**Background**

Molecular biology labs dry small DNA and RNA samples in open microtubes. Many have no house vacuum and little bench space. We want a benchtop centrifugal vacuum concentrator: it spins the tubes in a heated chamber under vacuum, with its vacuum source in the same cabinet. It is a mid-priced instrument, where cost matters but safety and service life come first. We expect to sell about 800 a year.

**Goals**

- Hold at least 50 tubes of 1.5 ml and 60 of 0.5 ml, with at least 250 g at every tube's tip.
- Reach 20 mbar or less.
- Warm the chamber from 20 to 60 °C within 20 minutes.
- Catch the liquid of a full load; the user empties it without tools.
- Let the user watch the tubes.
- Take a later rotor of 270 mm diameter.
- Open with less than 25 N, stay open unaided, and bear a 50 N push on the open lid's front edge.

**Constraints**

- At most 420 mm wide, 800 mm deep and 340 mm high when shut, without cord and exhaust hose; at most 35 kg.
- 115 V, 60 Hz, at most 700 W, through a detachable IEC C13 cord.
- Tube holes: 11.0 mm for 1.5 ml, 8.1 mm for 0.5 ml. Exhaust and gauge hoses: 6.35 mm bore.
- Vapours of water and ethanol; spills on the top must not reach live parts.
- No drive unless the lid is shut and locked. It stays locked if power fails, with a manual release. Serious imbalance stops the drive.
- No heating fault may take the chamber above 140 °C.
- IEC 61010-1 and 61010-2-020.
- We are an instrument maker with sheet-metal, machining, electronics and assembly shops, and regular suppliers of castings, mouldings, rubber, glass, coatings and catalogue parts.

# The design

**What the brief turns into**

1. *Air load.* I size for full vacuum. On a seal of 160.5 mm radius the air presses with 0.1 × π × 160.5² = 8.1 kN. This load sets the lid.
2. *Speed.* A four-pole motor gives 1,725 rpm. The innermost 1.5 ml tubes have their tips at about 89 mm radius: 180.6² × 0.089 / 9.81 = 296 g. A two-pole motor would double the speed and quadruple every imbalance force for no need.
3. *Imbalance.* Ten full tubes of 2.5 g on one side, at 100 mm, pull 0.025 × 180.6² × 0.1 = 82 N. On a cabinet at the 35 kg limit that is about 0.24 g. An accelerometer on the main board trips the motor at 0.1 g, a threshold still to be tested.

**Where the pump goes**

4. The chamber shell is 326 mm across and the pump's foot 250 × 130. Side by side they need at least 456 mm, over the 420 allowed. With the pump below, its 204 mm above the bench plus 185 mm of chamber and lid make 389, over 340. So the pump stands behind the chamber, partly under a lower hood, and the traps hang on the rear wall. The price is depth, and traps that are reached from behind.

**Turning a rotor inside a vacuum**

5. A shaft through the floor needs a sliding seal, which wears and leaks. I use two magnet discs with a fixed plate between them. Each carries four samarium-cobalt magnets of 15 × 5. The plate is 2 mm non-magnetic stainless steel with 1.5 mm of air on each side. The coupling should slip at about 0.26 N m, against the motor's 15 / 180.6 = 0.083 N m; that estimate is to be tested.
6. The spindle runs in two sealed 6001 bearings, 31 mm apart between centres, in an aluminium housing closed on top. The well below is pumped through a side hole 25 mm above the chamber floor, so little air passes through the bearings and a spill stays where it can be wiped.
7. The rotor is a six-sided dish of 2 mm aluminium 5052 with its leaves at 45°. Each leaf has rows of 4 and 6 large holes and 5 and 7 small ones: 60 and 72 in all. The corner welds close the leaves into a ring, so they do not hang as free flaps. An acetal hub drops over a cross pin.

**A bowl that seals, heats and holds everything**

8. The chamber is cast aluminium A356. Its bore is 305 mm at the rim and 301 at rotor height, which leaves 15 mm round a 270 mm rotor. Its 10.7 mm wall holds the pipe threads directly. A welded sheet bowl would need added bosses for every port, foot and bearing seat.
9. The casting weighs about 5.8 kg. Warming it by 40 K takes 5.8 × 0.96 × 40 = 223 kJ, or 12.4 minutes at 300 W before losses. A thermistor regulates the mat and a one-shot 120 °C cut-out is in series.
10. An EPDM gasket grips the rim. Its lip reaches over the deck and closes the gap round the chamber.

**A clear lid under 8 kN**

11. The window is 20 mm polycarbonate. As a simply supported plate it sees 1.26 × 0.1 × 160.5² / 20² = 8.1 MPa, or 10.5 MPa in the thinnest sheet we accept, 17.6 mm. Acrylic can craze in ethanol vapour, softens below the cut-out's 120 °C and can throw splinters when it fails under vacuum; polycarbonate softens only near 145 °C. Toughened glass would resist ethanol better but cannot be tapped for hinge and latch.
12. The lid's weight starts the seal and air pressure finishes it. The pivots sit in slots that let them sink 4 mm, since vacuum draws the lid down about 2.5.
13. Steel leaves carry the window on the hinge rod. At 100° their heels meet a steel bar on the deck, so the moulded ABS frame takes none of the stop load.
14. The lid weighs about 2.7 kg, with its centre about 185 mm from the hinge and the front edge at 406: 26.5 × 185 / 406 = 12.1 N to lift. No lid spring is needed.

**Keeping hands out**

15. A sprung bolt enters an eye in the lid's tongue, and current only withdraws it. The lid therefore stays locked without power. The coils of the motor and pump relays run through the lid switch and the bolt contact in series.
16. For a power cut, a plug in the left side is unscrewed and its cord draws the bolt. A plug that a hand could prise out would bring the rotor within reach while it coasts. So two screws hold this one, and a label below it tells the user to wait out the run-down. The vent valve opens without current and lets in filtered air.

**Vapour and spills**

17. A bought two-stage PTFE diaphragm pump, rated 11 mbar, needs no oil. Water boils at about 17 °C at 20 mbar, so this is low enough.
18. One glass trap stands before the pump and one after. A full load is 60 × 1.5 + 72 × 0.5 = 126 ml; each jar holds about 155 ml below its dip tube. The first is evacuated and hangs where it can be knocked, so the jars need a clear plastic coating that holds splinters; it isn't in the model yet.
19. Foam closes the keys and a clear pane the display. A folded gable, 112 mm long, covers the main board and ends 4 mm past its front edge; at 94 mm it would leave the front 14 mm bare. The floor has two drains.

**Making 800 a year**

- Cabinet, brackets and bridges: laser-cut and folded. Mild-steel parts are 1.5 mm: base, cover and hood powder-coated, the rest galvanised. Nested coated sheets have 0.2 mm between them.
- Bezel, lid frame, keys and trap heads: injection-moulded, because of their bosses, curves and threads. They need draft and even walls.
- Chamber: sand-cast, then turned on the sealing faces. A die for so large a bowl is hard to repay at this volume.
- Window: routed, with all depths taken from the sealing face because sheet thickness varies.
- Release plug: milled from acetal.
- Spindle, discs, hub, bearing plate, spacers and rod: turned. The bearing seats on the spindle are ground.
- Rotor: cut as a star, folded, welded, anodised and balanced.
- Gasket: compression-moulded. Jars: blown, annealed and coated.
- Bought: motor, pump, heater, sensors, valve, bolt, switches, display, fan, inlet, bearings, magnets, hoses and fittings.

**Order of assembly**

1. Fit nuts, studs, feet, inlet, fan, main board and pump to the base.
2. Build the spindle into its bearing plate and add the upper disc.
3. Screw that into the chamber; add heater, closure plate, motor with lower disc, sensors, valve and bridges.
4. Lower the chamber onto the base; fit drip cover, latch post and traps.
5. Lay hoses and wires while the top is open; fit cover, release plug with its label, and hood.
6. Fit the bezel on its frame, then the front panel.
7. Fit gasket, hinge brackets, rotor, lid and jars; test; pack with the gauge port's plug.

**Check against the brief**

| Target | Verdict |
|---|---|
| 50 and 60 tubes | Met: 60 and 72 |
| 250 g at every tip | Met: about 296 g at the inner row |
| 20 mbar | To be tested; pump rated 11 |
| 60 °C in 20 min | To be tested; 12.4 min before losses |
| Catch a full load | Volume met: 155 ml against 126. Uncooled traps may pass vapour to the fume hood; to be tested |
| Emptied without tools | Met: the jars unscrew by hand |
| View of tubes | Met: 291 mm sight opening |
| 270 mm rotor | Met: 15 mm clear all round |
| Lid under 25 N, stays open | Met: about 12 N, rests at 100°, past its balance at 92° |
| 50 N on open lid | To be tested; the hinge rod sees about 190 MPa and yields at 240, pivot screws and deck are unproven, and their stresses have to be worked out before release |
| 420 × 800 × 340 mm | Met: 372 over gauge port and screw heads, 724 over the traps, 297 over the lid's tail |
| 35 kg | To be tested; the parts add up to between 34 and 35 kg |
| 700 W, 115 V, C13 cord | Met: the inlet carries 5.2 A, × 115 V = 598 W |
| Tube holes and hoses | Met for the holes, 11.0 and 8.1 mm, and the exhaust hose. The gauge port is a quick coupling that takes no hose by itself, so its plug, with a tail for 6.35 mm hose, must be added to the parts and packed with each instrument |
| Water and ethanol | To be tested; see below |
| Spills | To be tested; the gable covers the whole main board |
| Lock, release, imbalance | Lock and release met; relay circuit and imbalance trip to be tested, and the rotor's run-down to be measured |
| 140 °C limit | To be tested; cut-out at 120 |
| IEC standards | To be tested, also for whether chamber and lid contain a bursting rotor |
| Service life | Not shown; the hours of the pump's diaphragms and of the bearings' grease in warm vapour have to be worked out |
| Mid price | Not costed |

The weak spots: polycarbonate scratches sooner than acrylic, and its life in ethanol vapour and its hold under vacuum at the peak of a heater fault have to be tested. The bearings sit in vapour and are a service part. The release cord also works while the rotor coasts, and the turning rotor is then within reach of anyone who ignores the label. The run-down has to be measured before the label is printed with its time, and the manual explains the release. That hazard stays open: if the rotor coasts for longer than the two screws take to undo, the spindle needs a brake or the release a delay.

design.py (build123d, millimetres) builds the pieces and their assembly, and ends with product, the parts list, where each made piece names the folder of its shop programs. Its other words: bodies: what moves as one, the first standing still; joins: how the copies of a body hold; joints: a tree, each at 0 in the pose drawn; after: joints that move first; holds_by: the pair that keeps a setting, or hand, or load; lifts_off: kept on by its weight, or free to be pulled out; flexible: thin and springy; stops: copies that meet at the end of a range; loops: pins that close a linkage; couples: gears, screws, belts and cables; followers: pushed along until they touch; springs: their two ends; cables: drawn only; order: each copy with the way it comes from, and how far; show: about six seconds of the product at work; comes_out: pulls right out; yearly: how many are made in a year; spec: the ratings, loads, sizes and flows of such a product; turn: leaves its place by turning; aside: pushed off its place meanwhile; harnesses: wires and cables with their ends, holds and runs, cut to length. Part 1 of 3:

FILE: design.py
"""Benchtop centrifugal vacuum concentrator with a built-in diaphragm pump. The origin is the chamber's axis on the bench."""
import functools
import math

from build123d import *


UP, DOWN, LEFT, RIGHT, FORE, AFT = (0, 0, 1), (0, 0, -1), (-1, 0, 0), (1, 0, 0), (0, -1, 0), (0, 1, 0)
ON, UNDER = (Align.CENTER, Align.CENTER, Align.MIN), (Align.CENTER, Align.CENTER, Align.MAX)
CUT, KEEP = Mode.SUBTRACT, Mode.INTERSECT
CLEAR = {3: 3.4, 4: 4.5, 5: 5.5, 6: 6.6}  # clearance holes
CLINCH = {3: 4.2, 4: 5.4, 5: 6.4}  # holes for clinch nuts and standoffs
PIPE_8, PIPE_4 = (9.73, 0.907), (13.16, 1.337)  # 1/8 and 1/4 pipe threads; in the chamber and trap heads, ISO 7-1 tapers in parallel ports

# Cabinet
HALF, FRONT, SEAM, FLOOR, DECK, BOW = 174.5, -245, -140, 12, 250, 900
STEP_Y, HOOD_Z, REAR = 275, 226, 416.5  # the deck steps down to the pump hood; outside of the rear wall
SHEET, PANEL_T, STRONG_T, GAP = 1.5, 1, 2, 0.3
BED, INSIDE, PAINT = FLOOR + SHEET, HALF - SHEET, 0.2  # nested sheets leave room for their coats
BELT = 161  # the bezel meets the front panel
CHEEK = [(SEAM, DECK - 6), (-212, 179)]  # the bezel meets the cover's sides
FRAME_Y, FLANGE_Y = -215, -188
LEG_X, LEG_Y, LEG_END, ARCH = 163, 121.5, 35, (200, 90)
SLOTS_AT, SLOT, SLOT_PITCH, SLOT_COUNT = (-25, 203), (14, 5), (19, 14), (9, 4)  # side vents
ROOF_X, ROOF_Y, ROOF_Z, DRAINS = (-70.5, 97.5), (-186, -150, -74), (52, 62), [(-95, -135), (125, -95)]  # the drip cover's walls, ends, eaves and ridge
STRIPE, STRIPE_Z, BADGE, BADGE_AT, FILM = (330, 32), 133, (127, 31), (80.5, 38), 0.5

# Bezel: x across, y up the slope, z out of it
SLOPE, CROWN, CREASE_Y, WALL = 42, 1700, -188.5, 2.5
PANEL = Plane((0, CREASE_Y, DECK), RIGHT, (0, -math.sin(math.radians(SLOPE)), math.cos(math.radians(SLOPE))))
SCOOP_R, SCOOP_DEEP, SCOOP_Y = 85, 16.5, -171
KEYS_X, KEY_COLUMN, KEY_ROW, KEY_MID = 104, 32, 12.8, -38.5
KEY, RUN_KEY, KEY_SEAT, KEY_FLANGE, KEY_TRAVEL, SWITCH_H = (12, 10), (14, 14), -3.5, 1, 0.25, 5
KEY_SPOTS = [((c - 1.5) * KEY_COLUMN, r * KEY_ROW) for c, r in [(0, 1), (0, 0), (0, -1), (1, 1), (1, 0), (1, -1), (2, -1), (3, 1)]]
VIEW_AT, VIEW, PANE_LAP = (-114, -42), (76, 11), 3  # the overlay's adhesive laps the clear pane all round
LINE = (1, 0.15)
OVERLAY_HALF, OVERLAY_TOP, OVERLAY_FOOT, NOTCH_R, NOTCH_Y = 170.5, (-4.5, 3.5), (-73.5, -59.5), 67.5, 38.5  # (middle, end)
PCB, KEY_BOARD, MAIN_BOARD, STANDOFF = 1.6, (107, 48), (160, 100), 10
KEY_PAD, KEY_FOAM, KEY_GAP = (3 * KEY_COLUMN + 17, 2 * KEY_ROW + 18), 1, 0.7  # the keys' seat, and their seal free and squeezed
LCD_Z, TAB_Z = -10.6, -30
KEY_Z = KEY_SEAT - KEY_GAP - KEY_FLANGE
KEY_BOARD_Z = KEY_Z - SWITCH_H
KEY_BOARD_HOLES = [(x * KEY_COLUMN, y * 19) for x in (-1, 1) for y in (-1, 1)]
MAIN_BOARD_HOLES = [(x, y) for x in (-75, 12, 75) for y in (-45, 45)]
LCD_HOLES = [(x, y) for x in (-40, 40) for y in (-14, 14)]
TAB_HOLES = [(x, y) for x in (-163, 163) for y in (-46, -6)]

# Lid
LID_R, LID_TOP, LID_SKIRT, LID_FRONT, LID_BOW, LIP_HALF, SIGHT_R = 173.5, 284, 263, -219, 740, (140, 150), 145.5
TAIL_HALF, RAMP_Y, TAIL_TIP, PIVOT_Y, PIVOT_Z, SHOULDER_L = 101, 183, (204, 297), 187, 276, 16
BEVEL, LID_WALL, LID_OPEN = 4.5, 3, 100
HINGE_T, HINGE_X, HINGE_Y, ROD_D = 3, TAIL_HALF + 2, (167, 268), 8  # the brackets' inner faces, their feet and the rod
FLOAT = (1.5, 4)  # the pivots rise and sink so far in their slots
STOP, STOP_HALF, STOP_Y, TAIL_GAP = 8, 96, 181, 30  # the square stop bar, its front face, and the room between the brackets' feet
HEEL, HEEL_W, HINGE_EYE_R = 20.5, 11, 11  # the hinge leaf
WINDOW_T, WINDOW_SEAT, WINDOW_R, APRON = 20, 17, 168, (90, 179)  # the seat is cut from the sealing face, whatever the sheet's thickness
BOSS_H, BOSS_BORE = 11, 9
WINDOW_Z = LID_TOP - BEVEL - WINDOW_T
SEAT_Z = WINDOW_Z + WINDOW_SEAT
WINDOW_HOLES = [(s * x, y) for s in (-1, 1) for x, y in ((120, -148), (50, 168))]
LID_SIDE = [(LID_FRONT - 20, LID_SKIRT), (PIVOT_Y + 7, LID_SKIRT), (TAIL_TIP[0], TAIL_TIP[1] - 2.9)]  # its lower edge
LATCH_X, LATCH_Y = -83, -168
BOLT, BOLT_Z, BOLT_STROKE, BOLT_NOSE, BOLT_TAIL = (8, 7), 231, 7, 9.5, -38
TONGUE_TIP, TONGUE_W, EYE, EYE_PLAY, SWITCH_PRESS = 221, 18, (11, 12), 1.2, 4  # the locked lid lifts by its play, and its switch stays made
POST_X, POST_Y, STAY_Y, STAY_L = -155, -156, -130, 4.7
RELEASE_PLATE, RELEASE_T, RELEASE_X, RELEASE_LABEL = (36, 14), 3, 12, (60, 24)  # the release plug's plate, its screws and its label

# Chamber and drive
BORE_R, RIM_R, CREST_R, SHELL_R, GASKET_R, RIM_Z, DRAFT = 152.5, 157, 160.5, 163, 165, 256.5, 2
SKIRT = (2.5, 0.3)  # the gasket's lip reaches out over the deck and presses on it
PAN_Z, PAN_T, PAN_CORNER, WELL_Z, WELL_R, RING_R, BOSS_XY = 135, 12, 25, 112, 42, 66, 92
ORING_R, ORING_CORD, GROOVE, HEATER_R, GRIP, RIB = 47.5, 3, (4, 2.3), 118, 1, (1.8, 2.2)
PLATE_R, PLATE_T, SPIGOT, HOUSING_D, HOUSING_TOP = 62, 5, 2, 44, 179
BLEED_D, BLEED_R, BLEED_Z = 3, 18, 160
BEARING, BEARING_Z, CLIP = (12, 28, 8), (136, 167), (29.4, 1.2)  # 6001 with two seals and C3 clearance, and its DIN 472 ring
SPINDLE_D, SPINDLE_TOP, SEAT_D = 16, 235, BEARING[0] + 0.005  # the seats are ground to k5
STUB_D, STUB_FLAT, FLAT_W, PIN_D, PIN_L = 8, 3.2, 6, 3, 24
DISC_D, DISC_T, DISC_HUB, DISC_NOSE, SET_Z = 76, 6, (22, 18.5), (16, 22.5), 14
MAGNET, MAGNET_R, AIR_GAP = (15, 5), 26, 1.5  # north and south alternate; the coupling pulls 21 N and slips at 0.26 N m
MOTOR_D, MOTOR_L, MOTOR_SHAFT, HAT_X = 84, 56, 25, 42
PAN_UNDER, CLOSURE_Z, DISC_Z = PAN_Z - PAN_T, WELL_Z - STRONG_T, WELL_Z + AIR_GAP
SHOULDER_Z, CLIP_Z = BEARING_Z[1] + BEARING[2], BEARING_Z[0] - CLIP[1]
MOTOR_Z = CLOSURE_Z - AIR_GAP - MOTOR_SHAFT  # the motor's disc is set flush with the shaft's tip

# Rotor
ROTOR_Z, ROTOR_TURN, ROTOR_T, APOTHEM, LEAF_L, LEAF_ANGLE = 200, 22, 2, 52, 61, 45
TUBE_ROWS = [(4, 11), (5, 8.1), (6, 11), (7, 8.1)]  # count and size: tube 1.5 hole, tube 0.5 hole
TUBE_PITCH, FIRST_ROW, ROW_PITCH = 14.5, 12.5, 13.7
MESH_ROWS, MESH_D, MESH_PITCH = [(8, 44), (7, 39.5), (6, 35)], 3, 5.5
HUB_D, HUB_TOP, HUB_SCREW_R = 28, 231, 22
HUB_FLANGE, HUB_BORE, HUB_SLOT, HUB_SLOTS, HUB_RAMP = (56, 17), SPINDLE_D + 0.1, (PIN_D + 0.2, 9), 3, 5
HUB_Z = ROTOR_Z - ROTOR_T - HUB_FLANGE[1]
PIN_Z = HUB_Z + HUB_SLOT[1] - PIN_D / 2

# Traps, pump and rear wall
TRAP_X, TRAP_Y, SHELF_Z, PORT_X = (120, 35), 450, 182, 12
JAR_D, JAR_H, JAR_WALL, NECK_D, NECK_H, NECK_PITCH = 58, 104, 3, 48, 16, 4
HEAD_BOSS, HEAD_WALL, HEAD_DEEP, SEAL_BORE, SEAL_T, SQUEEZE = 10, 3, 14, 37, 3, 0.9
CEILING = SHELF_Z - HEAD_BOSS - HEAD_WALL
JAR_Z, HOSE_Z, BARB = CEILING - SEAL_T + SQUEEZE - JAR_H, SHELF_Z + 14, 26
PUMP_Y, MOUNT_H, PUMP_FOOT, PUMP_PORTS, PORT_TURN = 265, 20, 8, (105, 35), 45  # the ports are turned aside, so that their hoses bow
FAN_X, FAN_Z, FAN_PITCH, INLET_X, INLET_Z = -58, 160, 71.5, -135, 70
TRUNK_X, TIES_Y, POST_TIE = 70, (-15, 80, 170, 350), (LATCH_X - 22, 130)
RING_T = 0.8  # a ring terminal

# Mains switch, from its rocker's pivot: a sprung plunger and the contact blade form a toggle
ROCKER_AT, ROCKER_TILT, TRUNNION, STEM, LEDGE = (0, 14, 2), 9, (1.2, 15), (5, 11), 4.3
PLUNGER_D, PLUNGER_NECK, PLUNGER_REACH = 3, 1.6, 13  # to the centre of its ball nose
SPRING_WIRE, SPRING_D, SPRING_COILS, SPRING_FREE, SPRING_FITTED = 0.35, 2.8, 9, 10.5, 7
BLADE_T, BLADE_H, CONTACT_H = 1, 6, 2  # the nose's centre and the fixed contact stand so high over the knife edge
BLADE_TILT = math.degrees(math.asin(PLUNGER_REACH * math.sin(math.radians(ROCKER_TILT)) / BLADE_H))
FULCRUM = PLUNGER_REACH * math.cos(math.radians(ROCKER_TILT)) + BLADE_H * math.cos(math.radians(BLADE_TILT))


def spot(x, y, z, way=UP):
    """A place whose z axis points that way."""
    return Plane((x, y, z), z_dir=way).location


def ring(r, count, start, z, way=UP):
    return [spot(r * math.cos(a), r * math.sin(a), z, way) for a in (math.radians(start + k * 360 / count) for k in range(count))]


def on_crown(x, y):
    """The plane that touches the bezel's face there."""
    return PANEL.location * Pos(0, y, -CROWN) * Rot(0, math.degrees(math.asin(x / CROWN)), 0) * Pos(0, 0, CROWN)


def on_shell(angle, z):
    """A place on the chamber's outside, facing out."""
    return Rot(0, 0, angle) * Plane((SHELL_R - (DECK - z) * math.tan(math.radians(DRAFT)), 0, z), AFT, RIGHT).location


def behind(screws, grip):
    """The places of the nuts for these screws."""
    return [p * Pos(0, 0, -grip) * Rot(180, 0, 0) for p in screws]


KEYS, DISPLAY, OVER = on_crown(KEYS_X, KEY_MID), on_crown(*VIEW_AT), Rot(180, 0, 0)
BOARD = Pos(15, -132, FLOOR + STANDOFF)
ROTOR, PUMP = Rot(0, 0, ROTOR_TURN), Pos(0, PUMP_Y, BED + MOUNT_H)
UPPER_DISC, LOWER_DISC = ROTOR * Pos(0, 0, DISC_Z), ROTOR * Pos(0, 0, CLOSURE_Z - AIR_GAP) * OVER
SUCTION, VENT, FILTER, GAUGE = on_shell(45, 230), on_shell(90, 208), spot(-137, 240, DECK), spot(-HALF, 195, 222, LEFT)
FAN, INLET = (Plane((x, y, z), side, way).location for x, y, z, side, way in
              ((FAN_X, REAR - SHEET, FAN_Z, RIGHT, FORE), (INLET_X, REAR, INLET_Z, LEFT, AFT)))
ROCKER, BLADE = (INLET * Pos(ROCKER_AT) * p for p in (Rot(0, -ROCKER_TILT, 0), Pos(0, 0, -FULCRUM) * Rot(0, BLADE_TILT, 0)))
CUT_OUT, PROBE, HALL = spot(-18, -95, PAN_UNDER, DOWN), spot(18, -95, PAN_UNDER, DOWN), spot(HAT_X, 0, 97, RIGHT)
SOLENOID, LID_SWITCH = Pos(LATCH_X - 6, LATCH_Y, BOLT_Z), Pos(LATCH_X, POST_Y - 8, TONGUE_TIP - 6)
RELEASE = Plane((-HALF, -158, 212), tuple(PANEL.y_dir), LEFT).location  # the plug on the bolt's release cord; its plate lies along the bezel's edge
PUMP_BARBS = [Pos(x, 0, HOSE_Z - BED - MOUNT_H) * Rot(0, 0, PORT_TURN) * spot(0, 7, 0, AFT) for x in PUMP_PORTS]

# Where the repeated parts stand; a screw's z axis points the way it comes out
AT = {
    "Foot": [spot(x, y, FLOOR) for x in (-145, 145) for y in (-150, 380)],
    "Leg screw": [spot(x, s * y, FLOOR, DOWN) for s in (1, -1) for x in (LEG_X - 13, 13 - LEG_X) for y in (LEG_END + 9, LEG_Y - 13)],
    "Frame screw": [spot(x, FRAME_Y + 13, FLOOR, DOWN) for x in (-130, 50, 130)],
    "Post screw": [spot(x, POST_Y - 13, FLOOR, DOWN) for x in (-135, -90)],
    "Stay stud": [spot(POST_X + x, STAY_Y, DECK, DOWN) for x in (9, 29)],
    "Side screw": [spot(s * HALF, y, FLOOR + 14, (s, 0, 0)) for s in (1, -1) for y in (-110, 80, 250, 300, 390)],
    "Front screw": [spot(s * HALF, FLANGE_Y - 12, z, (s, 0, 0)) for s in (1, -1) for z in (40, 135)],
    "Lip screw": [spot(x, REAR + SHEET, HOOD_Z - 11, AFT) for x in (-100, 75)],
    "Shelf screw": [spot(x, REAR + SHEET, SHELF_Z - 12, AFT) for x in (0, 77.5, 155)],
    "Hinge screw": [spot(s * (HINGE_X - 12.5), y, DECK + HINGE_T) for s in (1, -1) for y in (HINGE_Y[0] + 7, HINGE_Y[1] - 8)],
    "Stop screw": [spot(x, STOP_Y + STOP / 2, DECK - SHEET, DOWN) for x in (-70, 70)],
    "Release screw": [RELEASE * Pos(x, 0, RELEASE_T) for x in (-RELEASE_X, RELEASE_X)],
    "Leaf screw": [spot(s * (APRON[0] + HINGE_T), y, SEAT_Z - WINDOW_SEAT / 2, (s, 0, 0)) for s in (1, -1) for y in (151, APRON[1] - 7)],
    "Roof screw": [spot(x, -100, FLOOR, DOWN) for x in (ROOF_X[0] - 9, ROOF_X[1] + 9)],
    "Pump mount": [spot(x, PUMP_Y + y, BED) for x in (-110, 110) for y in (-55, 55)],
    "Chamber screw": [spot(x, y, WELL_Z - SHEET, DOWN) for x in (BOSS_XY, -BOSS_XY) for y in (-BOSS_XY, BOSS_XY)],
    "Plate screw": ring(PLATE_R - 7, 4, 45, PAN_Z + PLATE_T),
    "Closure screw": [p for p in ring(RING_R - 7, 8, 22.5, CLOSURE_Z, DOWN) if abs(p.position.X) < HAT_X],
    "Hat screw": [p for p in ring(RING_R - 7, 8, 22.5, CLOSURE_Z - SHEET, DOWN) if abs(p.position.X) > HAT_X],
    "Motor screw": ring(32, 4, 45, MOTOR_Z + SHEET),
    "Hub screw": [ROTOR * p for p in ring(HUB_SCREW_R, 4, 15, ROTOR_Z)],
    "Window screw": [spot(x, y, WINDOW_Z, DOWN) for x, y in WINDOW_HOLES],
    "Tongue screw": [spot(LATCH_X - x, LATCH_Y, WINDOW_Z - STRONG_T, DOWN) for x in (13, 24)],
    "Pivot": [spot(s * TAIL_HALF, PIVOT_Y, PIVOT_Z, (s, 0, 0)) for s in (1, -1)],
    "Bezel screw": [PANEL.location * Pos(x, y, TAB_Z - SHEET) * OVER for x, y in TAB_HOLES],
    "Key board screw": [KEYS * Pos(x, y, KEY_BOARD_Z - PCB) * OVER for x, y in KEY_BOARD_HOLES],
    "Display screw": [DISPLAY * Pos(x, y, LCD_Z - PCB) * OVER for x, y in LCD_HOLES],
    "Main board screw": [BOARD * Pos(x, y, PCB) for x, y in MAIN_BOARD_HOLES],
    "Standoff": [BOARD * Pos(x, y, -STANDOFF) for x, y in MAIN_BOARD_HOLES],
    "Latch screw": [spot(LATCH_X - x, POST_Y + SHEET, z, AFT) for x, z in ((13, BOLT_Z), (29, BOLT_Z), (7, 205), (19, 205))],
    "Head screw": [spot(x, TRAP_Y + y, SHELF_Z + SHEET) for x in TRAP_X for y in (-17, 17)],
    "Fan screw": [FAN * Pos(x * FAN_PITCH / 2, y * FAN_PITCH / 2, -SHEET) * OVER for x in (-1, 1) for y in (-1, 1)],
    "Elbow": [Pos(x + s * PORT_X, TRAP_Y, SHELF_Z) * Rot(0, 0, 180 * (x + s == min(TRAP_X) - 1)) for x in TRAP_X for s in (1, -1)],
    "Earth stud": [spot(-100, 385, FLOOR), spot(-140, REAR, 170, FORE), spot(120, -145, FLOOR), spot(-140, 295, HOOD_Z, DOWN), spot(HALF, -145, 80, LEFT)],
    "Earth screw": [spot(0, -78, PAN_UNDER - RING_T, DOWN)],
    "Key switch": [KEYS * Pos(x, y, KEY_BOARD_Z) * Rot(0, 0, 90 * (y > 0 < x)) for x, y in KEY_SPOTS],
    "Magnet": [disc * p for disc in (UPPER_DISC, LOWER_DISC) for p in ring(MAGNET_R, 4, 45, DISC_T - MAGNET[1])],
    "Set screw": [disc * spot(DISC_HUB[0] / 2 + 0.2, 0, SET_Z, RIGHT) for disc in (UPPER_DISC, LOWER_DISC)],
}
AT["Foot screw"] = [p * Pos(0, 0, -3.4) * OVER for p in AT["Foot"]]
AT["Foot nut"] = [p * Pos(0, 0, SHEET) for p in AT["Foot"]]
AT["Grommet"] = [spot(p.position.X, REAR, HOSE_Z, AFT) for p in AT["Elbow"][:3]]
AT["Mount washer"] = behind(AT["Pump mount"], SHEET)
AT["Earth nut"] = [p * Pos(0, 0, SHEET) for p in AT["Earth stud"]]
AT["Earth lock nut"] = [p * Pos(0, 0, 3.2 + RING_T * (1 if k else 3)) for k, p in enumerate(AT["Earth nut"])]  # the ring terminals lie between the nuts
for _name, _seat, _rise in (("Mount screw", "Mount washer", 1), ("Mount nut", "Pump mount", MOUNT_H + PUMP_FOOT),
                            ("Stay nut", "Stay stud", SHEET), ("Stay lock nut", "Stay stud", STAY_L + SHEET)):
    AT[_name] = [p * Pos(0, 0, _rise) for p in AT[_seat]]
AT["Sensor nut"], AT["Pivot washer"] = [HALL], AT["Pivot"]
AT["Hose clamp"] = [SUCTION * Pos(0, 0, 32), SUCTION * spot(22, 0, 11, RIGHT), VENT * spot(27, 0, 18, RIGHT), *behind([FILTER, GAUGE], 23),  # at the barbs' tips
                    *[PUMP * p * Pos(0, 0, BARB - 7) for p in PUMP_BARBS], *[p * spot(0, -BARB, HOSE_Z - SHELF_Z, FORE) for p in AT["Elbow"][:3]]]
for _name in ("Leg", "Frame", "Post", "Roof", "Side", "Front", "Lip", "Shelf", "Hinge", "Release", "Fan"):
    _under = {"Side": PAINT + SHEET, "Front": PAINT + SHEET + PANEL_T, "Hinge": HINGE_T, "Release": RELEASE_T, "Fan": 25}.get(_name, SHEET)
    AT[f"{_name} nut"] = behind(AT[f"{_name} screw"], SHEET + _under)


def fold(plane, line, start, end, t=SHEET, inside=1):
    """A strip of sheet about a middle line in the plane, bent at so many thicknesses inside, from start to end along the plane's normal."""
    with BuildPart() as strip:
        with BuildSketch(plane.offset(start)):
            with BuildLine():
                FilletPolyline(*line, radius=(inside + 0.5) * t)
            trace(line_width=t)
        extrude(amount=end - start, dir=plane.z_dir)
    return strip.part


def pierce(places, d, reach=5):
    """Holes through the sheet at these places."""
    with Locations(*places):
        Cylinder(d / 2, 2 * reach, mode=CUT)


def bridges(plane, spots):
    """Pairs of slots for cable ties."""
    with BuildPart() as slots:
        with BuildSketch(plane):
            with Locations(*spots), GridLocations(9, 0, 2, 1):
                SlotOverall(7, 3, rotation=90)
        extrude(amount=2 * SHEET, both=True)
    return slots.part


def prism(outline, reach=400):
    """An outline of (y, z), drawn right across the product."""
    with BuildPart() as solid:
        with BuildSketch(Plane.YZ):
            Polygon(*outline, align=None)
        extrude(amount=reach, both=True)
    return solid.part


def turned(outline):
    """An outline of (r, z), turned about z."""
    with BuildPart() as solid:
        with BuildSketch(Plane.XZ):
            Polygon(*outline, align=None)
        revolve(axis=Axis.Z)
    return solid.part


XZ = Plane((0, 0, 0), RIGHT, FORE)  # its offsets run to the front


# ---- Cabinet ----

def make_base():
    x, z, end = INSIDE - PAINT - SHEET / 2, FLOOR + SHEET / 2, REAR - 2 * SHEET
    flat = x - 1.5 * SHEET
    with BuildPart() as base:
        with BuildSketch(Plane.XY.offset(FLOOR)):
            with Locations((0, FRONT + BOW)):
                Circle(BOW - 2.5)
            Rectangle(2 * flat, -2 * FRONT, mode=KEEP)
        extrude(amount=SHEET)
        add(fold(XZ, [(-x, FLOOR + 24), (-x, z), (x, z), (x, FLOOR + 24)], 3 - end, -FLANGE_Y - 2))
        add(fold(Plane.YZ, [(0, z), (REAR - SHEET / 2, z), (REAR - SHEET / 2, HOOD_Z - 4)], -flat, flat))
        with Locations((0, REAR - SHEET / 2, FLOOR + 6)):
            Box(2 * x + SHEET, SHEET, HOOD_Z - FLOOR - 10, align=ON)
        pierce(AT["Leg screw"] + AT["Frame screw"] + AT["Post screw"] + AT["Roof screw"] + AT["Fan screw"], CLEAR[4])
        pierce(AT["Side nut"] + AT["Lip nut"] + AT["Shelf nut"], CLINCH[4])
        pierce(AT["Foot nut"], CLINCH[5])
        pierce(AT["Standoff"], CLINCH[3])
        pierce(AT["Mount screw"] + [Pos(*p, FLOOR) for p in DRAINS], CLEAR[6])
        pierce(AT["Earth stud"][:3], 4)
        pierce(AT["Grommet"], 16.1)
        pierce([(p.position.X, p.position.Y, FLOOR) for p in AT["Stay stud"]], 12)  # for the stay's lock nuts and their driver
        add(bridges(Plane.XY.offset(FLOOR), [(s * TRUNK_X, y) for s in (-1, 1) for y in TIES_Y]), mode=CUT)
        with BuildSketch(Plane(FAN * Pos(0, 0, -SHEET))):  # finger guard
            for y in range(-32, 33, 8):
                with Locations((0, y)):
                    SlotOverall(2 * round(math.sqrt(38 ** 2 - y ** 2)), 5)
        with BuildSketch(Plane(INLET * Pos(0, 0, -SHEET))):
            RectangleRounded(27.5, 47.5, 1)
        extrude(amount=SHEET, mode=CUT)
    return base.part


def hood(top, start, end, lip, stud):
    """A top with two sides, and a lip that is folded down behind them."""
    x, z, y = HALF - SHEET / 2, top - SHEET / 2, end + 1.5 * SHEET
    with BuildPart() as shell:
        add(fold(XZ, [(-x, FLOOR), (-x, z), (x, z), (x, FLOOR)], -end, -start))
        add(fold(Plane.YZ, [(start, z), (y, z), (y, top - lip)], 3 * SHEET - HALF, HALF - 3 * SHEET))
        pierce(AT["Side screw"] + AT["Front screw"] + AT["Lip screw"], CLEAR[4])
        pierce([stud], 4)
    return shell.part


def make_pump_hood():
    return hood(HOOD_Z, STEP_Y - 2 * SHEET + GAP, REAR - SHEET, 18, AT["Earth stud"][3])


def make_cover():
    with BuildPart() as cover:
        add(hood(DECK, CHEEK[1][0] + GAP, STEP_Y - 2 * SHEET, DECK - HOOD_Z - GAP, AT["Earth stud"][4]))
        add(prism([(SEAM + GAP, DECK + 1), *[(y + GAP, z) for y, z in CHEEK], (CHEEK[1][0], DECK + 1)]), mode=CUT)
        pierce([Pos(0, 0, DECK)], 2 * (SHELL_R + 1))
        with Locations((0, SEAM, DECK)):  # blunts the horns beside the chamber
            Box(180, 20, 10, mode=CUT)
        with BuildSketch(Plane.YZ):
            with Locations(SLOTS_AT), GridLocations(*SLOT_PITCH, *SLOT_COUNT):
                SlotOverall(*SLOT)
        extrude(amount=HALF, both=True, mode=CUT)
        pierce(AT["Hinge nut"] + AT["Release nut"], CLINCH[4])
        pierce(AT["Stay stud"], 4)
        pierce(AT["Stop screw"], CLEAR[4])
        pierce([RELEASE], 8)
        pierce([FILTER, GAUGE], 13.5)
    return cover.part


def make_front_panel():
    r, x, corner = BOW - 0.5 - PANEL_T / 2, INSIDE - PAINT - PANEL_T / 2, 4.5
    turn = math.asin((x - 10) / r)  # the bow ends in a short flat before each corner
    y = FRONT + BOW - r * math.cos(turn)
    with BuildPart() as panel:
        with BuildSketch(Plane.XY.offset(FLOOR)):
            with BuildLine():
                ThreePointArc((10 - x, y), (0, FRONT + BOW - r), (x - 10, y))
                for s in (-1, 1):
                    FilletPolyline((s * (x - 10), y), (s * x, y + 10 * math.tan(turn)), (s * x, FLANGE_Y), radius=corner)
            trace(line_width=PANEL_T)
        extrude(amount=BELT - FLOOR - GAP, dir=UP)
        pierce(AT["Front screw"], CLEAR[4])
    return panel.part


def bowed_label(outline):
    with BuildPart() as label:
        with Locations((0, FRONT + BOW, 0)):
            Cylinder(BOW - 0.5 + FILM, BELT, align=ON)
            Cylinder(BOW - 0.5, BELT, align=ON, mode=CUT)
        extrude(XZ * outline, amount=-2 * FRONT, mode=KEEP)
    return label.part


def make_stripe_plate():
    return bowed_label(Pos(0, STRIPE_Z) * RectangleRounded(*STRIPE, 5))


def make_name_plate():
    return bowed_label(Pos(BADGE_AT) * SlotOverall(*BADGE))


def make_front_frame():  # carries bezel and front panel
    x, y, z = INSIDE - PAINT - PANEL_T - SHEET / 2, FRAME_Y + SHEET / 2, BED + SHEET / 2
    end = PANEL.from_local_coords((0, 2, TAB_Z - SHEET / 2))
    knee, flat = end.Z - (end.Y - y) * math.tan(math.radians(SLOPE)), x - 1.5 * SHEET
    with BuildPart() as frame:
        add(fold(Plane.YZ, [(y, knee - 16), (y, z), (FRAME_Y + 23, z)], -flat, flat))
        add(fold(Plane.XY, [(-x, FLANGE_Y), (-x, y), (x, y), (x, FLANGE_Y)], BED + 8, BELT - 6))
        for start in (-flat, flat - 28):
            add(fold(Plane.YZ, [(y, BELT), (y, knee), (end.Y, end.Z)], start, start + 28))
        pierce(AT["Frame nut"] + AT["Front nut"], CLINCH[4])
        pierce(AT["Bezel screw"], CLEAR[4])
    return frame.part


def make_chamber_leg():  # a bridge from side to side, stiff enough to keep the chamber from swaying at running speed
    x, y, top, foot, knee = LEG_X - SHEET / 2, LEG_Y - SHEET / 2, WELL_Z - SHEET / 2, BED + SHEET / 2, BED + 8
    with BuildPart() as leg:
        add(fold(Plane.XY, [(-x, LEG_END), (-x, y), (x, y), (x, LEG_END)], knee, WELL_Z - 3 * SHEET))
        add(fold(Plane.YZ, [(y, knee), (y, top), (BOSS_XY - 10, top)], 3 * SHEET - LEG_X, LEG_X - 3 * SHEET))
        for s in (-1, 1):
            add(fold(XZ, [(s * x, knee + 5), (s * x, foot), (s * (LEG_X - 23), foot)], 3 * SHEET - LEG_Y, -LEG_END))
        with BuildSketch(XZ.offset(-y)):
            RectangleRounded(ARCH[0], 2 * ARCH[1], 20)
        extrude(amount=SHEET, both=True, mode=CUT)
        pierce([Pos(0, 0, top)], 2 * (LEG_Y - 11.5))
        pierce(AT["Chamber screw"], CLEAR[5])
        pierce(AT["Leg nut"], CLINCH[4])
    return leg.part


def make_drip_cover():  # a gable over the main board
    (left, right), (front, foot, rear), (eaves, ridge), z = ROOF_X, ROOF_Y, ROOF_Z, BED + SHEET / 2
    gable = [(left, eaves), ((left + right) / 2, ridge), (right, eaves)]
    with BuildPart() as roof:
        add(fold(XZ, [(left - 15.5, z), (left, z), *gable, (right, z), (right + 15.5, z)], -rear, -front))
        with Locations((0, foot, BED)):  # the feet end behind the latch post
            Box(2 * HALF, 2 * (foot - front), 12, align=(Align.CENTER, Align.MAX, Align.CENTER), mode=CUT)
        pierce(AT["Roof nut"], CLINCH[4])
    return roof.part


def make_trap_shelf():
    y, z = REAR + SHEET / 2, SHELF_Z + SHEET / 2
    with BuildPart() as shelf:
        add(fold(Plane.YZ, [(y, SHELF_Z - 21), (y, z), (TRAP_Y + 27, z)], min(TRAP_X) - 43, max(TRAP_X) + 43))
        fillet(shelf.edges().filter_by(Axis.Z).group_by(Axis.Y)[-1], 6)
        pierce(AT["Shelf screw"], CLEAR[4])
        pierce(AT["Head screw"], 4)
        pierce(AT["Elbow"], 15)
    return shelf.part


# ---- Bezel and keys ----

@functools.cache
def bezel_body(wall):
    """The bezel's outside, or with a wall the room in it; both run on behind and below."""
    with BuildPart() as body:
        with BuildSketch(PANEL.offset(-120)):
            Rectangle(2 * (HALF - wall + 0.8), 400)
        extrude(amount=130, taper=0.6)
        with Locations((0, FRONT + BOW, BELT - 10)):
            Cylinder(BOW - wall, DECK - wall - BELT + 10, align=ON, rotation=(0, 0, 90), mode=KEEP)
        with Locations(PANEL.location * Pos(0, 0, -CROWN)):
            Cylinder(CROWN - wall, 400, rotation=(90, 0, 0), mode=KEEP)
        split(bisect_by=XZ.offset(-SEAM - 10 - wall))
        fillet([e for e in body.edges() if abs(e.center().X) > HALF - 10 and e.center().Y < FRAME_Y and abs(e.tangent_at().Z) > 0.9], 7 - wall)
        fillet([e for e in body.edges() if e.center().Z > BELT + 30 and e.center().Y < SEAM], 3.5 - wall)
        with Locations(spot(0, SCOOP_Y + wall, DECK - SCOOP_DEEP + SCOOP_R, FORE)):
            Cylinder(SCOOP_R + wall, 80, align=ON, mode=CUT)
    return body.part


BEZEL_EDGE = [(SEAM, DECK), *CHEEK, (CHEEK[1][0], BELT), (FRONT - 30, BELT)]


def bezel_outside():
    with BuildPart() as outside:
        add(bezel_body(0))
        add(prism([(SEAM, DECK + 9), *BEZEL_EDGE[1:], (FRONT - 30, DECK + 9)]), mode=KEEP)
        add(PANEL.location * pane_film(0.2, 1), mode=CUT)
    return outside.part


def bosses(seat, spots, d, height, pilot):
    """Screw bosses along the bezel's pull that end on the seat's plane."""
    with BuildPart() as posts:
        with Locations(*[Plane((seat * Pos(p)).position, RIGHT, PANEL.z_dir).offset(-1) for p in spots]):
            Cone(d / 2, d / 2 + height / 60, height + 1, align=ON)
            Cone(pilot / 2 + height / 200, pilot / 2 - height / 200, height + 0.3, align=ON, mode=CUT)
        split(bisect_by=Plane(seat))
    return posts.part


def key_outline(size, grow=0, mode=Mode.ADD):
    w, h = (s + 2 * grow for s in size)
    return SlotOverall(w, h, mode=mode) if w > h else Circle(w / 2, mode=mode)


def panel_openings(grow):
    """Key holes and display window, seen along the pull."""
    flat = lambda place: tuple(PANEL.to_local_coords(place.position))[:2]
    with BuildSketch() as openings:
        for p in KEY_SPOTS:
            with Locations(flat(KEYS * Pos(*p, -1))):
                key_outline(RUN_KEY if p == KEY_SPOTS[-1] else KEY, grow)
        with Locations(VIEW_AT):
            RectangleRounded(*VIEW, 2.5)
    return openings.sketch


def pane_film(grow=0, above=0):
    """The clear pane, flush with the crown, or the room for it."""
    with BuildPart() as pane:
        with BuildSketch(), Locations(VIEW_AT):
            RectangleRounded(*[s + 2 * (PANE_LAP + grow) for s in VIEW], 4)
        extrude(amount=12, both=True)
        with Locations((0, 0, -CROWN)):
            Cylinder(CROWN + above, 200, rotation=(90, 0, 0), mode=KEEP)
            Cylinder(CROWN - FILM, 200, rotation=(90, 0, 0), mode=CUT)
    return pane.part


def make_display_pane():
    return pane_film()


def make_bezel():
    slot = PANEL.to_local_coords(Vector(LATCH_X, LATCH_Y - 2, DECK))
    with BuildPart() as bezel:
        add(bezel_outside())
        add(bezel_body(WALL), mode=CUT)
        with Locations(KEYS * Pos(0, 0, KEY_SEAT)):  # flat seat of the keys
            Box(*KEY_PAD, 2, align=ON)
        add(bosses(KEYS * Pos(0, 0, KEY_BOARD_Z), KEY_BOARD_HOLES, 5.8, -KEY_BOARD_Z - 1.8, 2.3))
        add(bosses(DISPLAY * Pos(0, 0, LCD_Z), LCD_HOLES, 5.8, -LCD_Z - 2, 2.3))
        add(bosses(PANEL.location * Pos(0, 0, TAB_Z), TAB_HOLES, 7.8, 20.5, 3.1))
        extrude(PANEL * panel_openings(0.35), amount=-13, mode=CUT)
        with BuildSketch(PANEL):  # slot for the latch tongue
            with Locations((slot.X, slot.Y)):
                SlotOverall(22, 9, rotation=90)
        extrude(amount=-30, mode=CUT)
        pierce([Pos(0, 0, DECK)], 2 * (SHELL_R + 1))
    return bezel.part


def overlay_outline():
    with BuildSketch() as outline:
        with BuildLine():
            for middle, end in (OVERLAY_TOP, OVERLAY_FOOT):
                ThreePointArc((-OVERLAY_HALF, end), (0, middle), (OVERLAY_HALF, end))
            for x in (-OVERLAY_HALF, OVERLAY_HALF):
                Line((x, OVERLAY_TOP[1]), (x, OVERLAY_FOOT[1]))
        make_face()
        fillet(outline.vertices().group_by(Axis.Y)[-1], 18)
        fillet(outline.vertices().group_by(Axis.Y)[0], 6)
        with Locations((0, NOTCH_Y)):
            Circle(NOTCH_R, mode=CUT)
        fillet([v for v in outline.vertices() if abs(v.X) < NOTCH_R], 8)
    return outline.sketch


def overlay_lines():
    """The sunk lines: a rim, and a field round each of three key columns."""
    fields = [Pos(KEYS_X + (c - 1.5) * KEY_COLUMN, KEY_MID) * SlotOverall(43, 18, rotation=90) for c in range(3)]
    return [overlay_outline().wire().offset_2d(-3), *[f.wire() for f in fields]]


def make_overlay(engraved=True):
    lines, blank = overlay_lines(), overlay_outline() - panel_openings(0.35)
    with BuildPart() as grooves:
        extrude([Face(w.offset_2d(LINE[0] / 2), [w.offset_2d(-LINE[0] / 2)]) for w in lines], amount=12, both=True)
        with Locations((0, 0, -CROWN)):
            Cylinder(CROWN + FILM - LINE[1], 200, rotation=(90, 0, 0), mode=CUT)
    with BuildPart() as overlay:
        extrude(blank, amount=12, both=True)
        with Locations((0, 0, -CROWN)):
            Cylinder(CROWN + FILM, 200, rotation=(90, 0, 0), mode=KEEP)
            Cylinder(CROWN, 200, rotation=(90, 0, 0), mode=CUT)
        if engraved:
            add(grooves.part, mode=CUT)
    return overlay.part


def make_key(size=KEY, hollow=True):
    top = 2.4 - KEY_Z
    with BuildPart() as key:
        with BuildSketch():
            key_outline(size)
        extrude(amount=top, taper=1)
        with Locations((0, 0, top - 1.1 * size[0] - 0.01)):
            Sphere(1.1 * size[0], rotation=(90, 0, 0), mode=KEEP)
        with BuildSketch():
            key_outline(size, 1)
        extrude(amount=KEY_FLANGE)
        if hollow:  # leaves a pin that presses the switch
            with BuildSketch():
                key_outline(size, -1.5)
                Circle(1.1, mode=CUT)
            extrude(amount=top - 2.6, taper=1, mode=CUT)
    return key.part


def make_run_key(hollow=True):
    return make_key(RUN_KEY, hollow)


def key_seal_outline():
    with BuildSketch() as outline:
        RectangleRounded(KEY_PAD[0] + 3, KEY_PAD[1] + 2, 2)
        with Locations(*[(x - KEYS_X, y - KEY_MID) for x, y in TAB_HOLES]):
            Circle(5, mode=CUT)
        for p in KEY_SPOTS:
            with Locations(p):
                key_outline(RUN_KEY if p == KEY_SPOTS[-1] else KEY, mode=CUT)
        with Locations(*[(x, math.copysign(abs(y) + 3, y)) for x, y in KEY_BOARD_HOLES]):
            SlotCenterToCenter(6, 7, rotation=90, mode=CUT)
    return outline.sketch


def make_key_seal():  # soft closed-cell foam that hugs the keys and keeps them on their switches
    return extrude(key_seal_outline(), amount=KEY_FOAM)


def bare_board(size, holes):
    with BuildPart() as board:
        Box(*size, PCB, align=ON)
        pierce(holes, 3.2)
    return board.part


def make_key_board():
    return bare_board(KEY_BOARD, KEY_BOARD_HOLES)


def make_main_board():
    return bare_board(MAIN_BOARD, MAIN_BOARD_HOLES)


# ---- Lid, hinge and latch ----

@functools.cache
def lid_body(wall):
    """The lid frame's outside, or with a wall the room in it; both run on behind and below."""
    rise = (TAIL_TIP[1] - LID_TOP) / (TAIL_TIP[0] - RAMP_Y)
    end, top, ramp = TAIL_TIP[0] + 12 + 2 * wall, LID_TOP - wall, RAMP_Y + wall / 4
    with BuildPart() as body:
        with BuildSketch(Plane.XY.offset(LID_SKIRT)) as plan:
            Polygon((-LIP_HALF[0], LID_FRONT - 1), (LIP_HALF[0], LID_FRONT - 1), (LIP_HALF[1], -60), (-LIP_HALF[1], -60), align=None)
            with Locations((0, LID_FRONT + LID_BOW)):
                Circle(LID_BOW, mode=KEEP)
            add(Rot(0, 0, 90) * Circle(LID_R, mode=Mode.PRIVATE))
            Rectangle(2 * TAIL_HALF, end + 20, align=(Align.CENTER, Align.MIN))
            for row, r in ((2, 12), (1, 150), (0, 9)):
                fillet(plan.vertices().group_by(Axis.Y)[row], r)
            if wall:
                offset(amount=-wall)
        extrude(amount=50, taper=1)
        with BuildSketch(Plane.YZ) as side:
            Polygon((LID_FRONT - 5, LID_SKIRT), (end, LID_SKIRT), (end, top + (end - ramp) * rise), (ramp, top), (LID_FRONT - 5, top), align=None)
            fillet(side.vertices().filter_by_position(Axis.X, ramp - 1, ramp + 1), 12 + wall)
        extrude(amount=LID_R + 5, both=True, mode=KEEP)
        rim = [e for e in body.edges() if e.center().Z > top - 0.1 and e.center().Y < end - 1 and not (abs(e.center().X) < 1 and e.center().Y > 0)]
        fillet(rim, 4.5 - wall)
    return body.part


def lid_outside():
    with BuildPart() as outside:
        add(lid_body(0))
        add(prism([*LID_SIDE, (TAIL_TIP[0], LID_TOP + 30), (LID_SIDE[0][0], LID_TOP + 30)]), mode=KEEP)
        add(turned([(0, SEAT_Z), (SIGHT_R, SEAT_Z), (SIGHT_R + 0.1, LID_TOP - BEVEL + 1), (SIGHT_R + BEVEL, LID_TOP + 1), (0, LID_TOP + 1)]), mode=CUT)
    return outside.part


def make_lid_frame(drilled=True):
    with BuildPart() as frame:
        add(lid_outside())
        add(lid_body(LID_WALL) - turned([(0, SEAT_Z), (SIGHT_R + LID_WALL - 0.2, SEAT_Z), (SIGHT_R + LID_WALL, LID_TOP - BEVEL),
                                         (SIGHT_R + LID_WALL + BEVEL, LID_TOP), (0, LID_TOP)]), mode=CUT)
        with Locations(*[(x, y, SEAT_Z - BOSS_H) for x, y in WINDOW_HOLES]):  # bosses that reach into the window
            Cone(3.9, 4.1, BOSS_H + LID_TOP - LID_WALL - SEAT_Z, align=ON)
            Cone(1.65, 1.5, BOSS_H + LID_TOP - LID_WALL - SEAT_Z, align=ON, mode=CUT)
        if drilled:
            pierce(AT["Pivot"], ROD_D + 0.5)
    return frame.part


def window_outline():
    with BuildSketch() as outline:
        add(Rot(0, 0, 90) * Circle(WINDOW_R, mode=Mode.PRIVATE))
        Rectangle(262, 182, align=(Align.CENTER, Align.MAX))  # aprons for the screws
        Rectangle(2 * APRON[0], APRON[1], align=(Align.CENTER, Align.MIN))
        for row, r in ((3, 3), (2, 7), (1, 10), (0, 10)):
            fillet(outline.vertices().group_by(Axis.Y)[row], r)
    return outline.sketch


CROWN_R, LEAF_HOLE = SIGHT_R - 0.5, (5, 20)  # the window's uncut middle; thread and depth for the hinge leaves
LEAF_MOUTHS = [Pos(0, 0, -WINDOW_Z) * p * Pos(0, 0, -HINGE_T) for p in AT["Leaf screw"]]


def make_window():
    with BuildPart() as window:
        extrude(window_outline(), amount=WINDOW_SEAT)
        Cylinder(CROWN_R, WINDOW_T, align=ON)
        with Locations(*[(x, y, WINDOW_SEAT) for x, y in WINDOW_HOLES]):
            CounterBoreHole(CLEAR[4] / 2, BOSS_BORE / 2, BOSS_H)
        with Locations(*[(p.position.X, p.position.Y) for p in AT["Tongue screw"]]):
            Cylinder(2, 13, align=ON, mode=CUT)
        with Locations(*LEAF_MOUTHS):
            Cylinder(LEAF_HOLE[0] / 2, LEAF_HOLE[1], align=UNDER, mode=CUT)
    return window.part


def make_hinge_leaf():  # carries the window on the rod; when the lid is open its heel lies flat on the stop bar, at any height of the pivots
    holes = [Vector(p.position.Y - PIVOT_Y, p.position.Z - PIVOT_Z) for p in AT["Leaf screw"][:2]]
    face, front, low = STOP_Y + STOP - PIVOT_Y, holes[0].X - 5.5, WINDOW_Z + 1.5 - PIVOT_Z
    heel = [Vector(p).rotate(Axis.Z, LID_OPEN) for p in ((-HINGE_EYE_R, -4), (-5, -HINGE_EYE_R), (face, -HINGE_EYE_R), (face, -HEEL), (face + HEEL_W, -HEEL))]
    with BuildPart() as leaf:
        with BuildSketch() as outline:
            Polygon((front, low), (holes[1].X + 6, low), *heel, (-3, 5.3), (front, 0), align=None)
            fillet(outline.vertices(), 1)
            Circle(ROD_D / 2 + 0.1, mode=CUT)
            with Locations(*holes):
                Circle(LEAF_HOLE[0] / 2 + 0.1, mode=CUT)
        extrude(amount=HINGE_T)
    return leaf.part


def make_lid_stop():  # bears against the brackets' front feet
    with BuildPart() as bar:
        Box(2 * STOP_HALF, STOP, STOP, align=ON)
        pierce([(p.position.X, 0) for p in AT["Stop screw"]], 4, STOP)
    return bar.part


def make_hinge_bracket(side=1):
    """Its two feet turn in under the lid; the open lid's tail dips between them."""
    x, z, (front, rear) = HINGE_X + HINGE_T / 2, DECK + HINGE_T / 2, HINGE_Y
    with BuildPart() as bracket:
        add(fold(XZ, [(side * x, LID_TOP), (side * x, z), (side * (HINGE_X - 20), z)], -rear, -front, HINGE_T, 1.3))
        with BuildSketch(Plane.YZ) as outline:
            Polygon((front, DECK), (rear, DECK), (rear, DECK + 18), (PIVOT_Y + 8, LID_TOP), (front, LID_TOP), align=None)
            fillet(outline.vertices().filter_by_position(Axis.Y, DECK + 1, LID_TOP), 5)
            with Locations((PIVOT_Y, PIVOT_Z + (FLOAT[0] - FLOAT[1]) / 2)):  # the slot lets the lid settle on its gasket
                SlotCenterToCenter(sum(FLOAT), 6.3, rotation=90, mode=CUT)
            with Locations((STOP_Y + TAIL_GAP / 2, DECK)):
                RectangleRounded(TAIL_GAP, 20, 2, mode=CUT)
        extrude(amount=HALF, both=True, mode=KEEP)
        pierce(AT["Hinge screw"], CLEAR[4])
    return bracket.part


ROD_HOLE = (5, 13.5)  # thread and depth


def make_hinge_rod():  # the pivots clamp on its ends, not on the plastic
    with BuildPart() as axle:
        Cylinder(ROD_D / 2, 2 * TAIL_HALF)
        with Locations(spot(0, 0, TAIL_HALF), spot(0, 0, -TAIL_HALF, DOWN)):
            Cylinder(ROD_HOLE[0] / 2, ROD_HOLE[1], align=UNDER, mode=CUT)
    return axle.part


def make_latch_tongue():
    z = WINDOW_Z - STRONG_T / 2
    with BuildPart() as tongue:
        add(fold(XZ, [(LATCH_X - 31, z), (LATCH_X, z), (LATCH_X, TONGUE_TIP)], -LATCH_Y - TONGUE_W / 2, -LATCH_Y + TONGUE_W / 2, STRONG_T))
        fillet(tongue.edges().filter_by(Axis.X).group_by(Axis.Z)[0], 2)
        pierce(AT["Tongue screw"], CLEAR[4])
        with BuildSketch(Plane.YZ.offset(LATCH_X)):
            with Locations((LATCH_Y, BOLT_Z - BOLT[1] / 2 - EYE_PLAY + EYE[1] / 2)):
                RectangleRounded(*EYE, 1)
        extrude(amount=STRONG_T, both=True, mode=CUT)
    return tongue.part


def make_latch_post():  # stands on the base and is stayed under the deck
    x, y, z, stay, top = LATCH_X + 6.25, POST_Y + SHEET / 2, BED + SHEET / 2, DECK - STAY_L - SHEET / 2, BOLT_Z + 7
    with BuildPart() as post:
        add(fold(Plane.YZ, [(y, top), (y, z), (POST_Y - 22, z)], POST_X, x - 2 * SHEET))
        add(fold(Plane.YZ, [(y, BOLT_Z), (y, stay), (STAY_Y + 7, stay)], POST_X, POST_X + 36))
        add(fold(Plane.XY, [(POST_X, y), (x, y), (x, LATCH_Y - 9)], BED + 8, top))
        pierce(AT["Stay lock nut"], CLEAR[5])  # wide, so that the latch can be set
        pierce(AT["Latch screw"], CLEAR[3])
        pierce(AT["Post nut"], CLINCH[4])
        add(bridges(XZ.offset(-y), [POST_TIE]), mode=CUT)
    return post.part


def make_release_plug():  # comes out only with a screwdriver; the cord is tied through its stem
    with BuildPart() as plug:
        with BuildSketch():
            SlotOverall(*RELEASE_PLATE)
        extrude(amount=RELEASE_T)
        Cylinder(3.8, 8, align=UNDER)
        pierce([(x, 0) for x in (-RELEASE_X, RELEASE_X)], CLEAR[4])
        pierce([spot(0, 0, -6, RIGHT)], 1.5)
    return plug.part


def make_release_label():  # tells the user to wait out the rotor's run-down
    return extrude(RectangleRounded(*RELEASE_LABEL, 3), amount=FILM)


# ---- Chamber and drive ----

def chamber_casting(stock=0):
    """The bowl with its well and feet, and with stock on the faces that are turned."""
    lean = math.tan(math.radians(DRAFT))
    top, foot, under = RIM_Z + stock, WELL_Z - stock, PAN_UNDER - 2
    inner, outer = BORE_R - (RIM_Z - PAN_Z) * lean, SHELL_R - (DECK - under) * lean
    with BuildPart() as bowl:
        with BuildSketch(Plane.XZ) as section:
            Polygon((WELL_R - 1.5 * stock, PAN_Z), (WELL_R - stock, foot), (RING_R - 0.4, foot), (RING_R, under), (outer, under),
                    (SHELL_R + (top - DECK) * lean, top), (BORE_R + stock * lean, top), (inner, PAN_Z), align=None)
            for point, r in (((inner, PAN_Z), PAN_CORNER), ((outer, under), PAN_CORNER + 8), ((RING_R, under), 3)):
                fillet(section.vertices().sort_by_distance(point)[0], r)
        revolve(axis=Axis.Z)
        with Locations(*[(p.position.X, p.position.Y, foot) for p in AT["Chamber screw"]]):
            Cone(8, 8.8, PAN_Z - foot - 1, align=ON)
        fillet(bowl.edges(Select.NEW), 2.5)
    return bowl.part


CHAMBER_RECESSES = [(RIM_R, GASKET_R + 5, DECK, RIM_Z + 5), (RING_R + 4, HEATER_R + 1, PAN_UNDER - 5, PAN_UNDER),  # seats of gasket, heater and O-rings
                    (SHELL_R - 0.5, GASKET_R + 5, DECK - 6, DECK + 1),  # the band that passes through the deck
                    (RIM_R - RIB[0], GASKET_R, DECK, DECK + RIB[1] + 0.3),
                    *[(ORING_R - GROOVE[0] / 2, ORING_R + GROOVE[0] / 2, *z) for z in ((WELL_Z - 1, WELL_Z + GROOVE[1]), (PAN_Z - GROOVE[1], PAN_Z + 1))]]


def make_chamber():
    with BuildPart() as chamber:
        add(chamber_casting())
        for r0, r1, z0, z1 in CHAMBER_RECESSES:
            add(Pos(0, 0, z0) * washer(2 * r0, 2 * r1, z1 - z0), mode=CUT)
        for places, d, depth in chamber_holes():
            with Locations(*places):
                Cylinder(d / 2, depth, align=UNDER, mode=CUT)
    return chamber.part


def chamber_holes():
    """Mouths, thread and depth of the tapped holes."""
    sunk = lambda name, grip: [p * Pos(0, 0, -grip) for p in AT[name]]
    return [(sunk("Chamber screw", SHEET), 5, 14), (sunk("Plate screw", PLATE_T), 4, 11),
            (sunk("Closure screw", STRONG_T) + sunk("Hat screw", STRONG_T + SHEET), 4, 13), ([CUT_OUT, PROBE, *sunk("Earth screw", RING_T)], 4, 7.6),
            ([SUCTION * Pos(0, 0, 1)], PIPE_4[0], 18), ([VENT * Pos(0, 0, 1)], PIPE_8[0], 16)]

def make_gasket():  # stretched over the rim, its rib in a groove
    lip, low = GASKET_R + SKIRT[0], DECK - SKIRT[1]
    with BuildPart() as gasket:
        with BuildSketch(Plane.XZ) as section:
            Polygon((RIM_R - RIB[0], DECK + RIB[1]), (RIM_R - RIB[0], DECK), (GASKET_R, DECK), (lip, low), (lip, low + 1.5), (GASKET_R, DECK + 3.5),
                    (GASKET_R, RIM_Z - 1), (CREST_R, WINDOW_Z + 1), (RIM_R - GRIP, RIM_Z - 0.3), (RIM_R - GRIP, DECK + RIB[1]), align=None)
            fillet(section.vertices().group_by(Axis.Y)[-1], 2)
            fillet(section.vertices().sort_by_distance((GASKET_R, RIM_Z - 1))[0], 2)
        revolve(axis=Axis.Z)
    return gasket.part


def make_closure_plate():  # non-magnetic
    with BuildPart() as plate:
        Cylinder(RING_R, STRONG_T, align=ON)
        pierce([(p.position.X, p.position.Y) for p in AT["Closure screw"] + AT["Hat screw"]], CLEAR[4])
    return plate.part


def make_motor_bracket():
    x, top, low = HAT_X - SHEET / 2, CLOSURE_Z - SHEET / 2, MOTOR_Z + SHEET / 2
    with BuildPart() as hat:
        add(fold(XZ, [(3 - RING_R, top), (-x, top), (-x, low), (x, low), (x, top), (RING_R - 3, top)], -33, 33))
        pierce(AT["Hat screw"] + AT["Motor screw"], CLEAR[4])
        pierce([Pos(0, 0, MOTOR_Z)], 20)
        pierce([HALL], CLINCH[5])
    return hat.part


LIP_D = BEARING[1] - 4
PLATE_OUTSIDE = [(LIP_D / 2, HOUSING_TOP), (HOUSING_D / 2, HOUSING_TOP - 2), (HOUSING_D / 2, PAN_Z + PLATE_T + 3),
                 (HOUSING_D / 2 + 3, PAN_Z + PLATE_T), (PLATE_R - 0.5, PAN_Z + PLATE_T), (PLATE_R, PAN_Z + PLATE_T - 0.5), (PLATE_R, PAN_Z)]
PLATE_BORE = [(BEARING[1] / 2 + 0.3, PAN_Z - SPIGOT), (BEARING[1] / 2, PAN_Z - SPIGOT + 0.3), (BEARING[1] / 2, SHOULDER_Z + 0.1), (LIP_D / 2, SHOULDER_Z + 0.1),
              (LIP_D / 2, SHOULDER_Z + 1), (SPINDLE_D / 2 + 0.25, SHOULDER_Z + 1), (SPINDLE_D / 2 + 0.25, HOUSING_TOP)]
BLEEDS = [(spot(BLEED_R, 0, PAN_Z - SPIGOT, DOWN), BLEED_Z + 2 - PAN_Z + SPIGOT), (spot(HOUSING_D / 2, 0, BLEED_Z, RIGHT), HOUSING_D / 2 - BLEED_R)]  # mouth and depth


def make_bearing_plate():  # closed over the bearings, which go in from the well; it sheds drips
    with BuildPart() as plate:
        add(turned([*PLATE_OUTSIDE, (WELL_R - 0.05, PAN_Z), (WELL_R - 0.05, PAN_Z - SPIGOT), *PLATE_BORE]))
        with Locations((0, 0, CLIP_Z)):
            Cylinder(CLIP[0] / 2, CLIP[1] + 0.1, align=ON, mode=CUT)
        pierce(AT["Plate screw"], CLEAR[4], 10)
        for mouth, depth in BLEEDS:  # the well is pumped this way, high above any spill, and not through the bearings
            with Locations(mouth):
                Cylinder(BLEED_D / 2, depth, align=UNDER, mode=CUT)
    return plate.part


SPACER_Z = BEARING_Z[0] + BEARING[2]
SPACER, INNER_SPACER = ((*sizes, BEARING_Z[1] - SPACER_Z) for sizes in ((LIP_D, BEARING[1] - 0.1), (BEARING[0] + 0.1, SPINDLE_D)))


def make_bearing_spacer():
    return washer(*SPACER)


def make_inner_spacer():  # as long as the outer one, so that no press load passes through the balls
    return washer(*INNER_SPACER)


SPINDLE_END, STUB_Z = DISC_Z + 1.5, BEARING_Z[0] + 0.5
SPINDLE_RELIEF = [(SEAT_D / 2, SPACER_Z + 2), (SEAT_D / 2 - 0.15, SPACER_Z + 3), (SEAT_D / 2 - 0.15, BEARING_Z[1] - 3), (SEAT_D / 2, BEARING_Z[1] - 2)]
SPINDLE_LOWER = [(STUB_D / 2 - 0.5, SPINDLE_END), (STUB_D / 2 - 0.01, SPINDLE_END + 0.5), (STUB_D / 2 - 0.01, STUB_Z), (SEAT_D / 2 - 0.5, STUB_Z),
                 (SEAT_D / 2, STUB_Z + 0.8), *SPINDLE_RELIEF, (SEAT_D / 2, SHOULDER_Z), (SPINDLE_D / 2, SHOULDER_Z)]
SPINDLE_TIP = [(SPINDLE_D / 2, SPINDLE_TOP - 1.5), (SPINDLE_D / 2 - 1.5, SPINDLE_TOP)]


def make_spindle():
    with BuildPart() as spindle:
        add(turned([(0, SPINDLE_END), *SPINDLE_LOWER, *SPINDLE_TIP, (0, SPINDLE_TOP)]))
        with Locations((STUB_FLAT + 2, 0, DISC_Z + SET_Z)):  # flat for the set screw
            Box(4, STUB_D, FLAT_W, mode=CUT)
        pierce([spot(0, 0, PIN_Z, RIGHT)], PIN_D, SPINDLE_D)
    return spindle.part
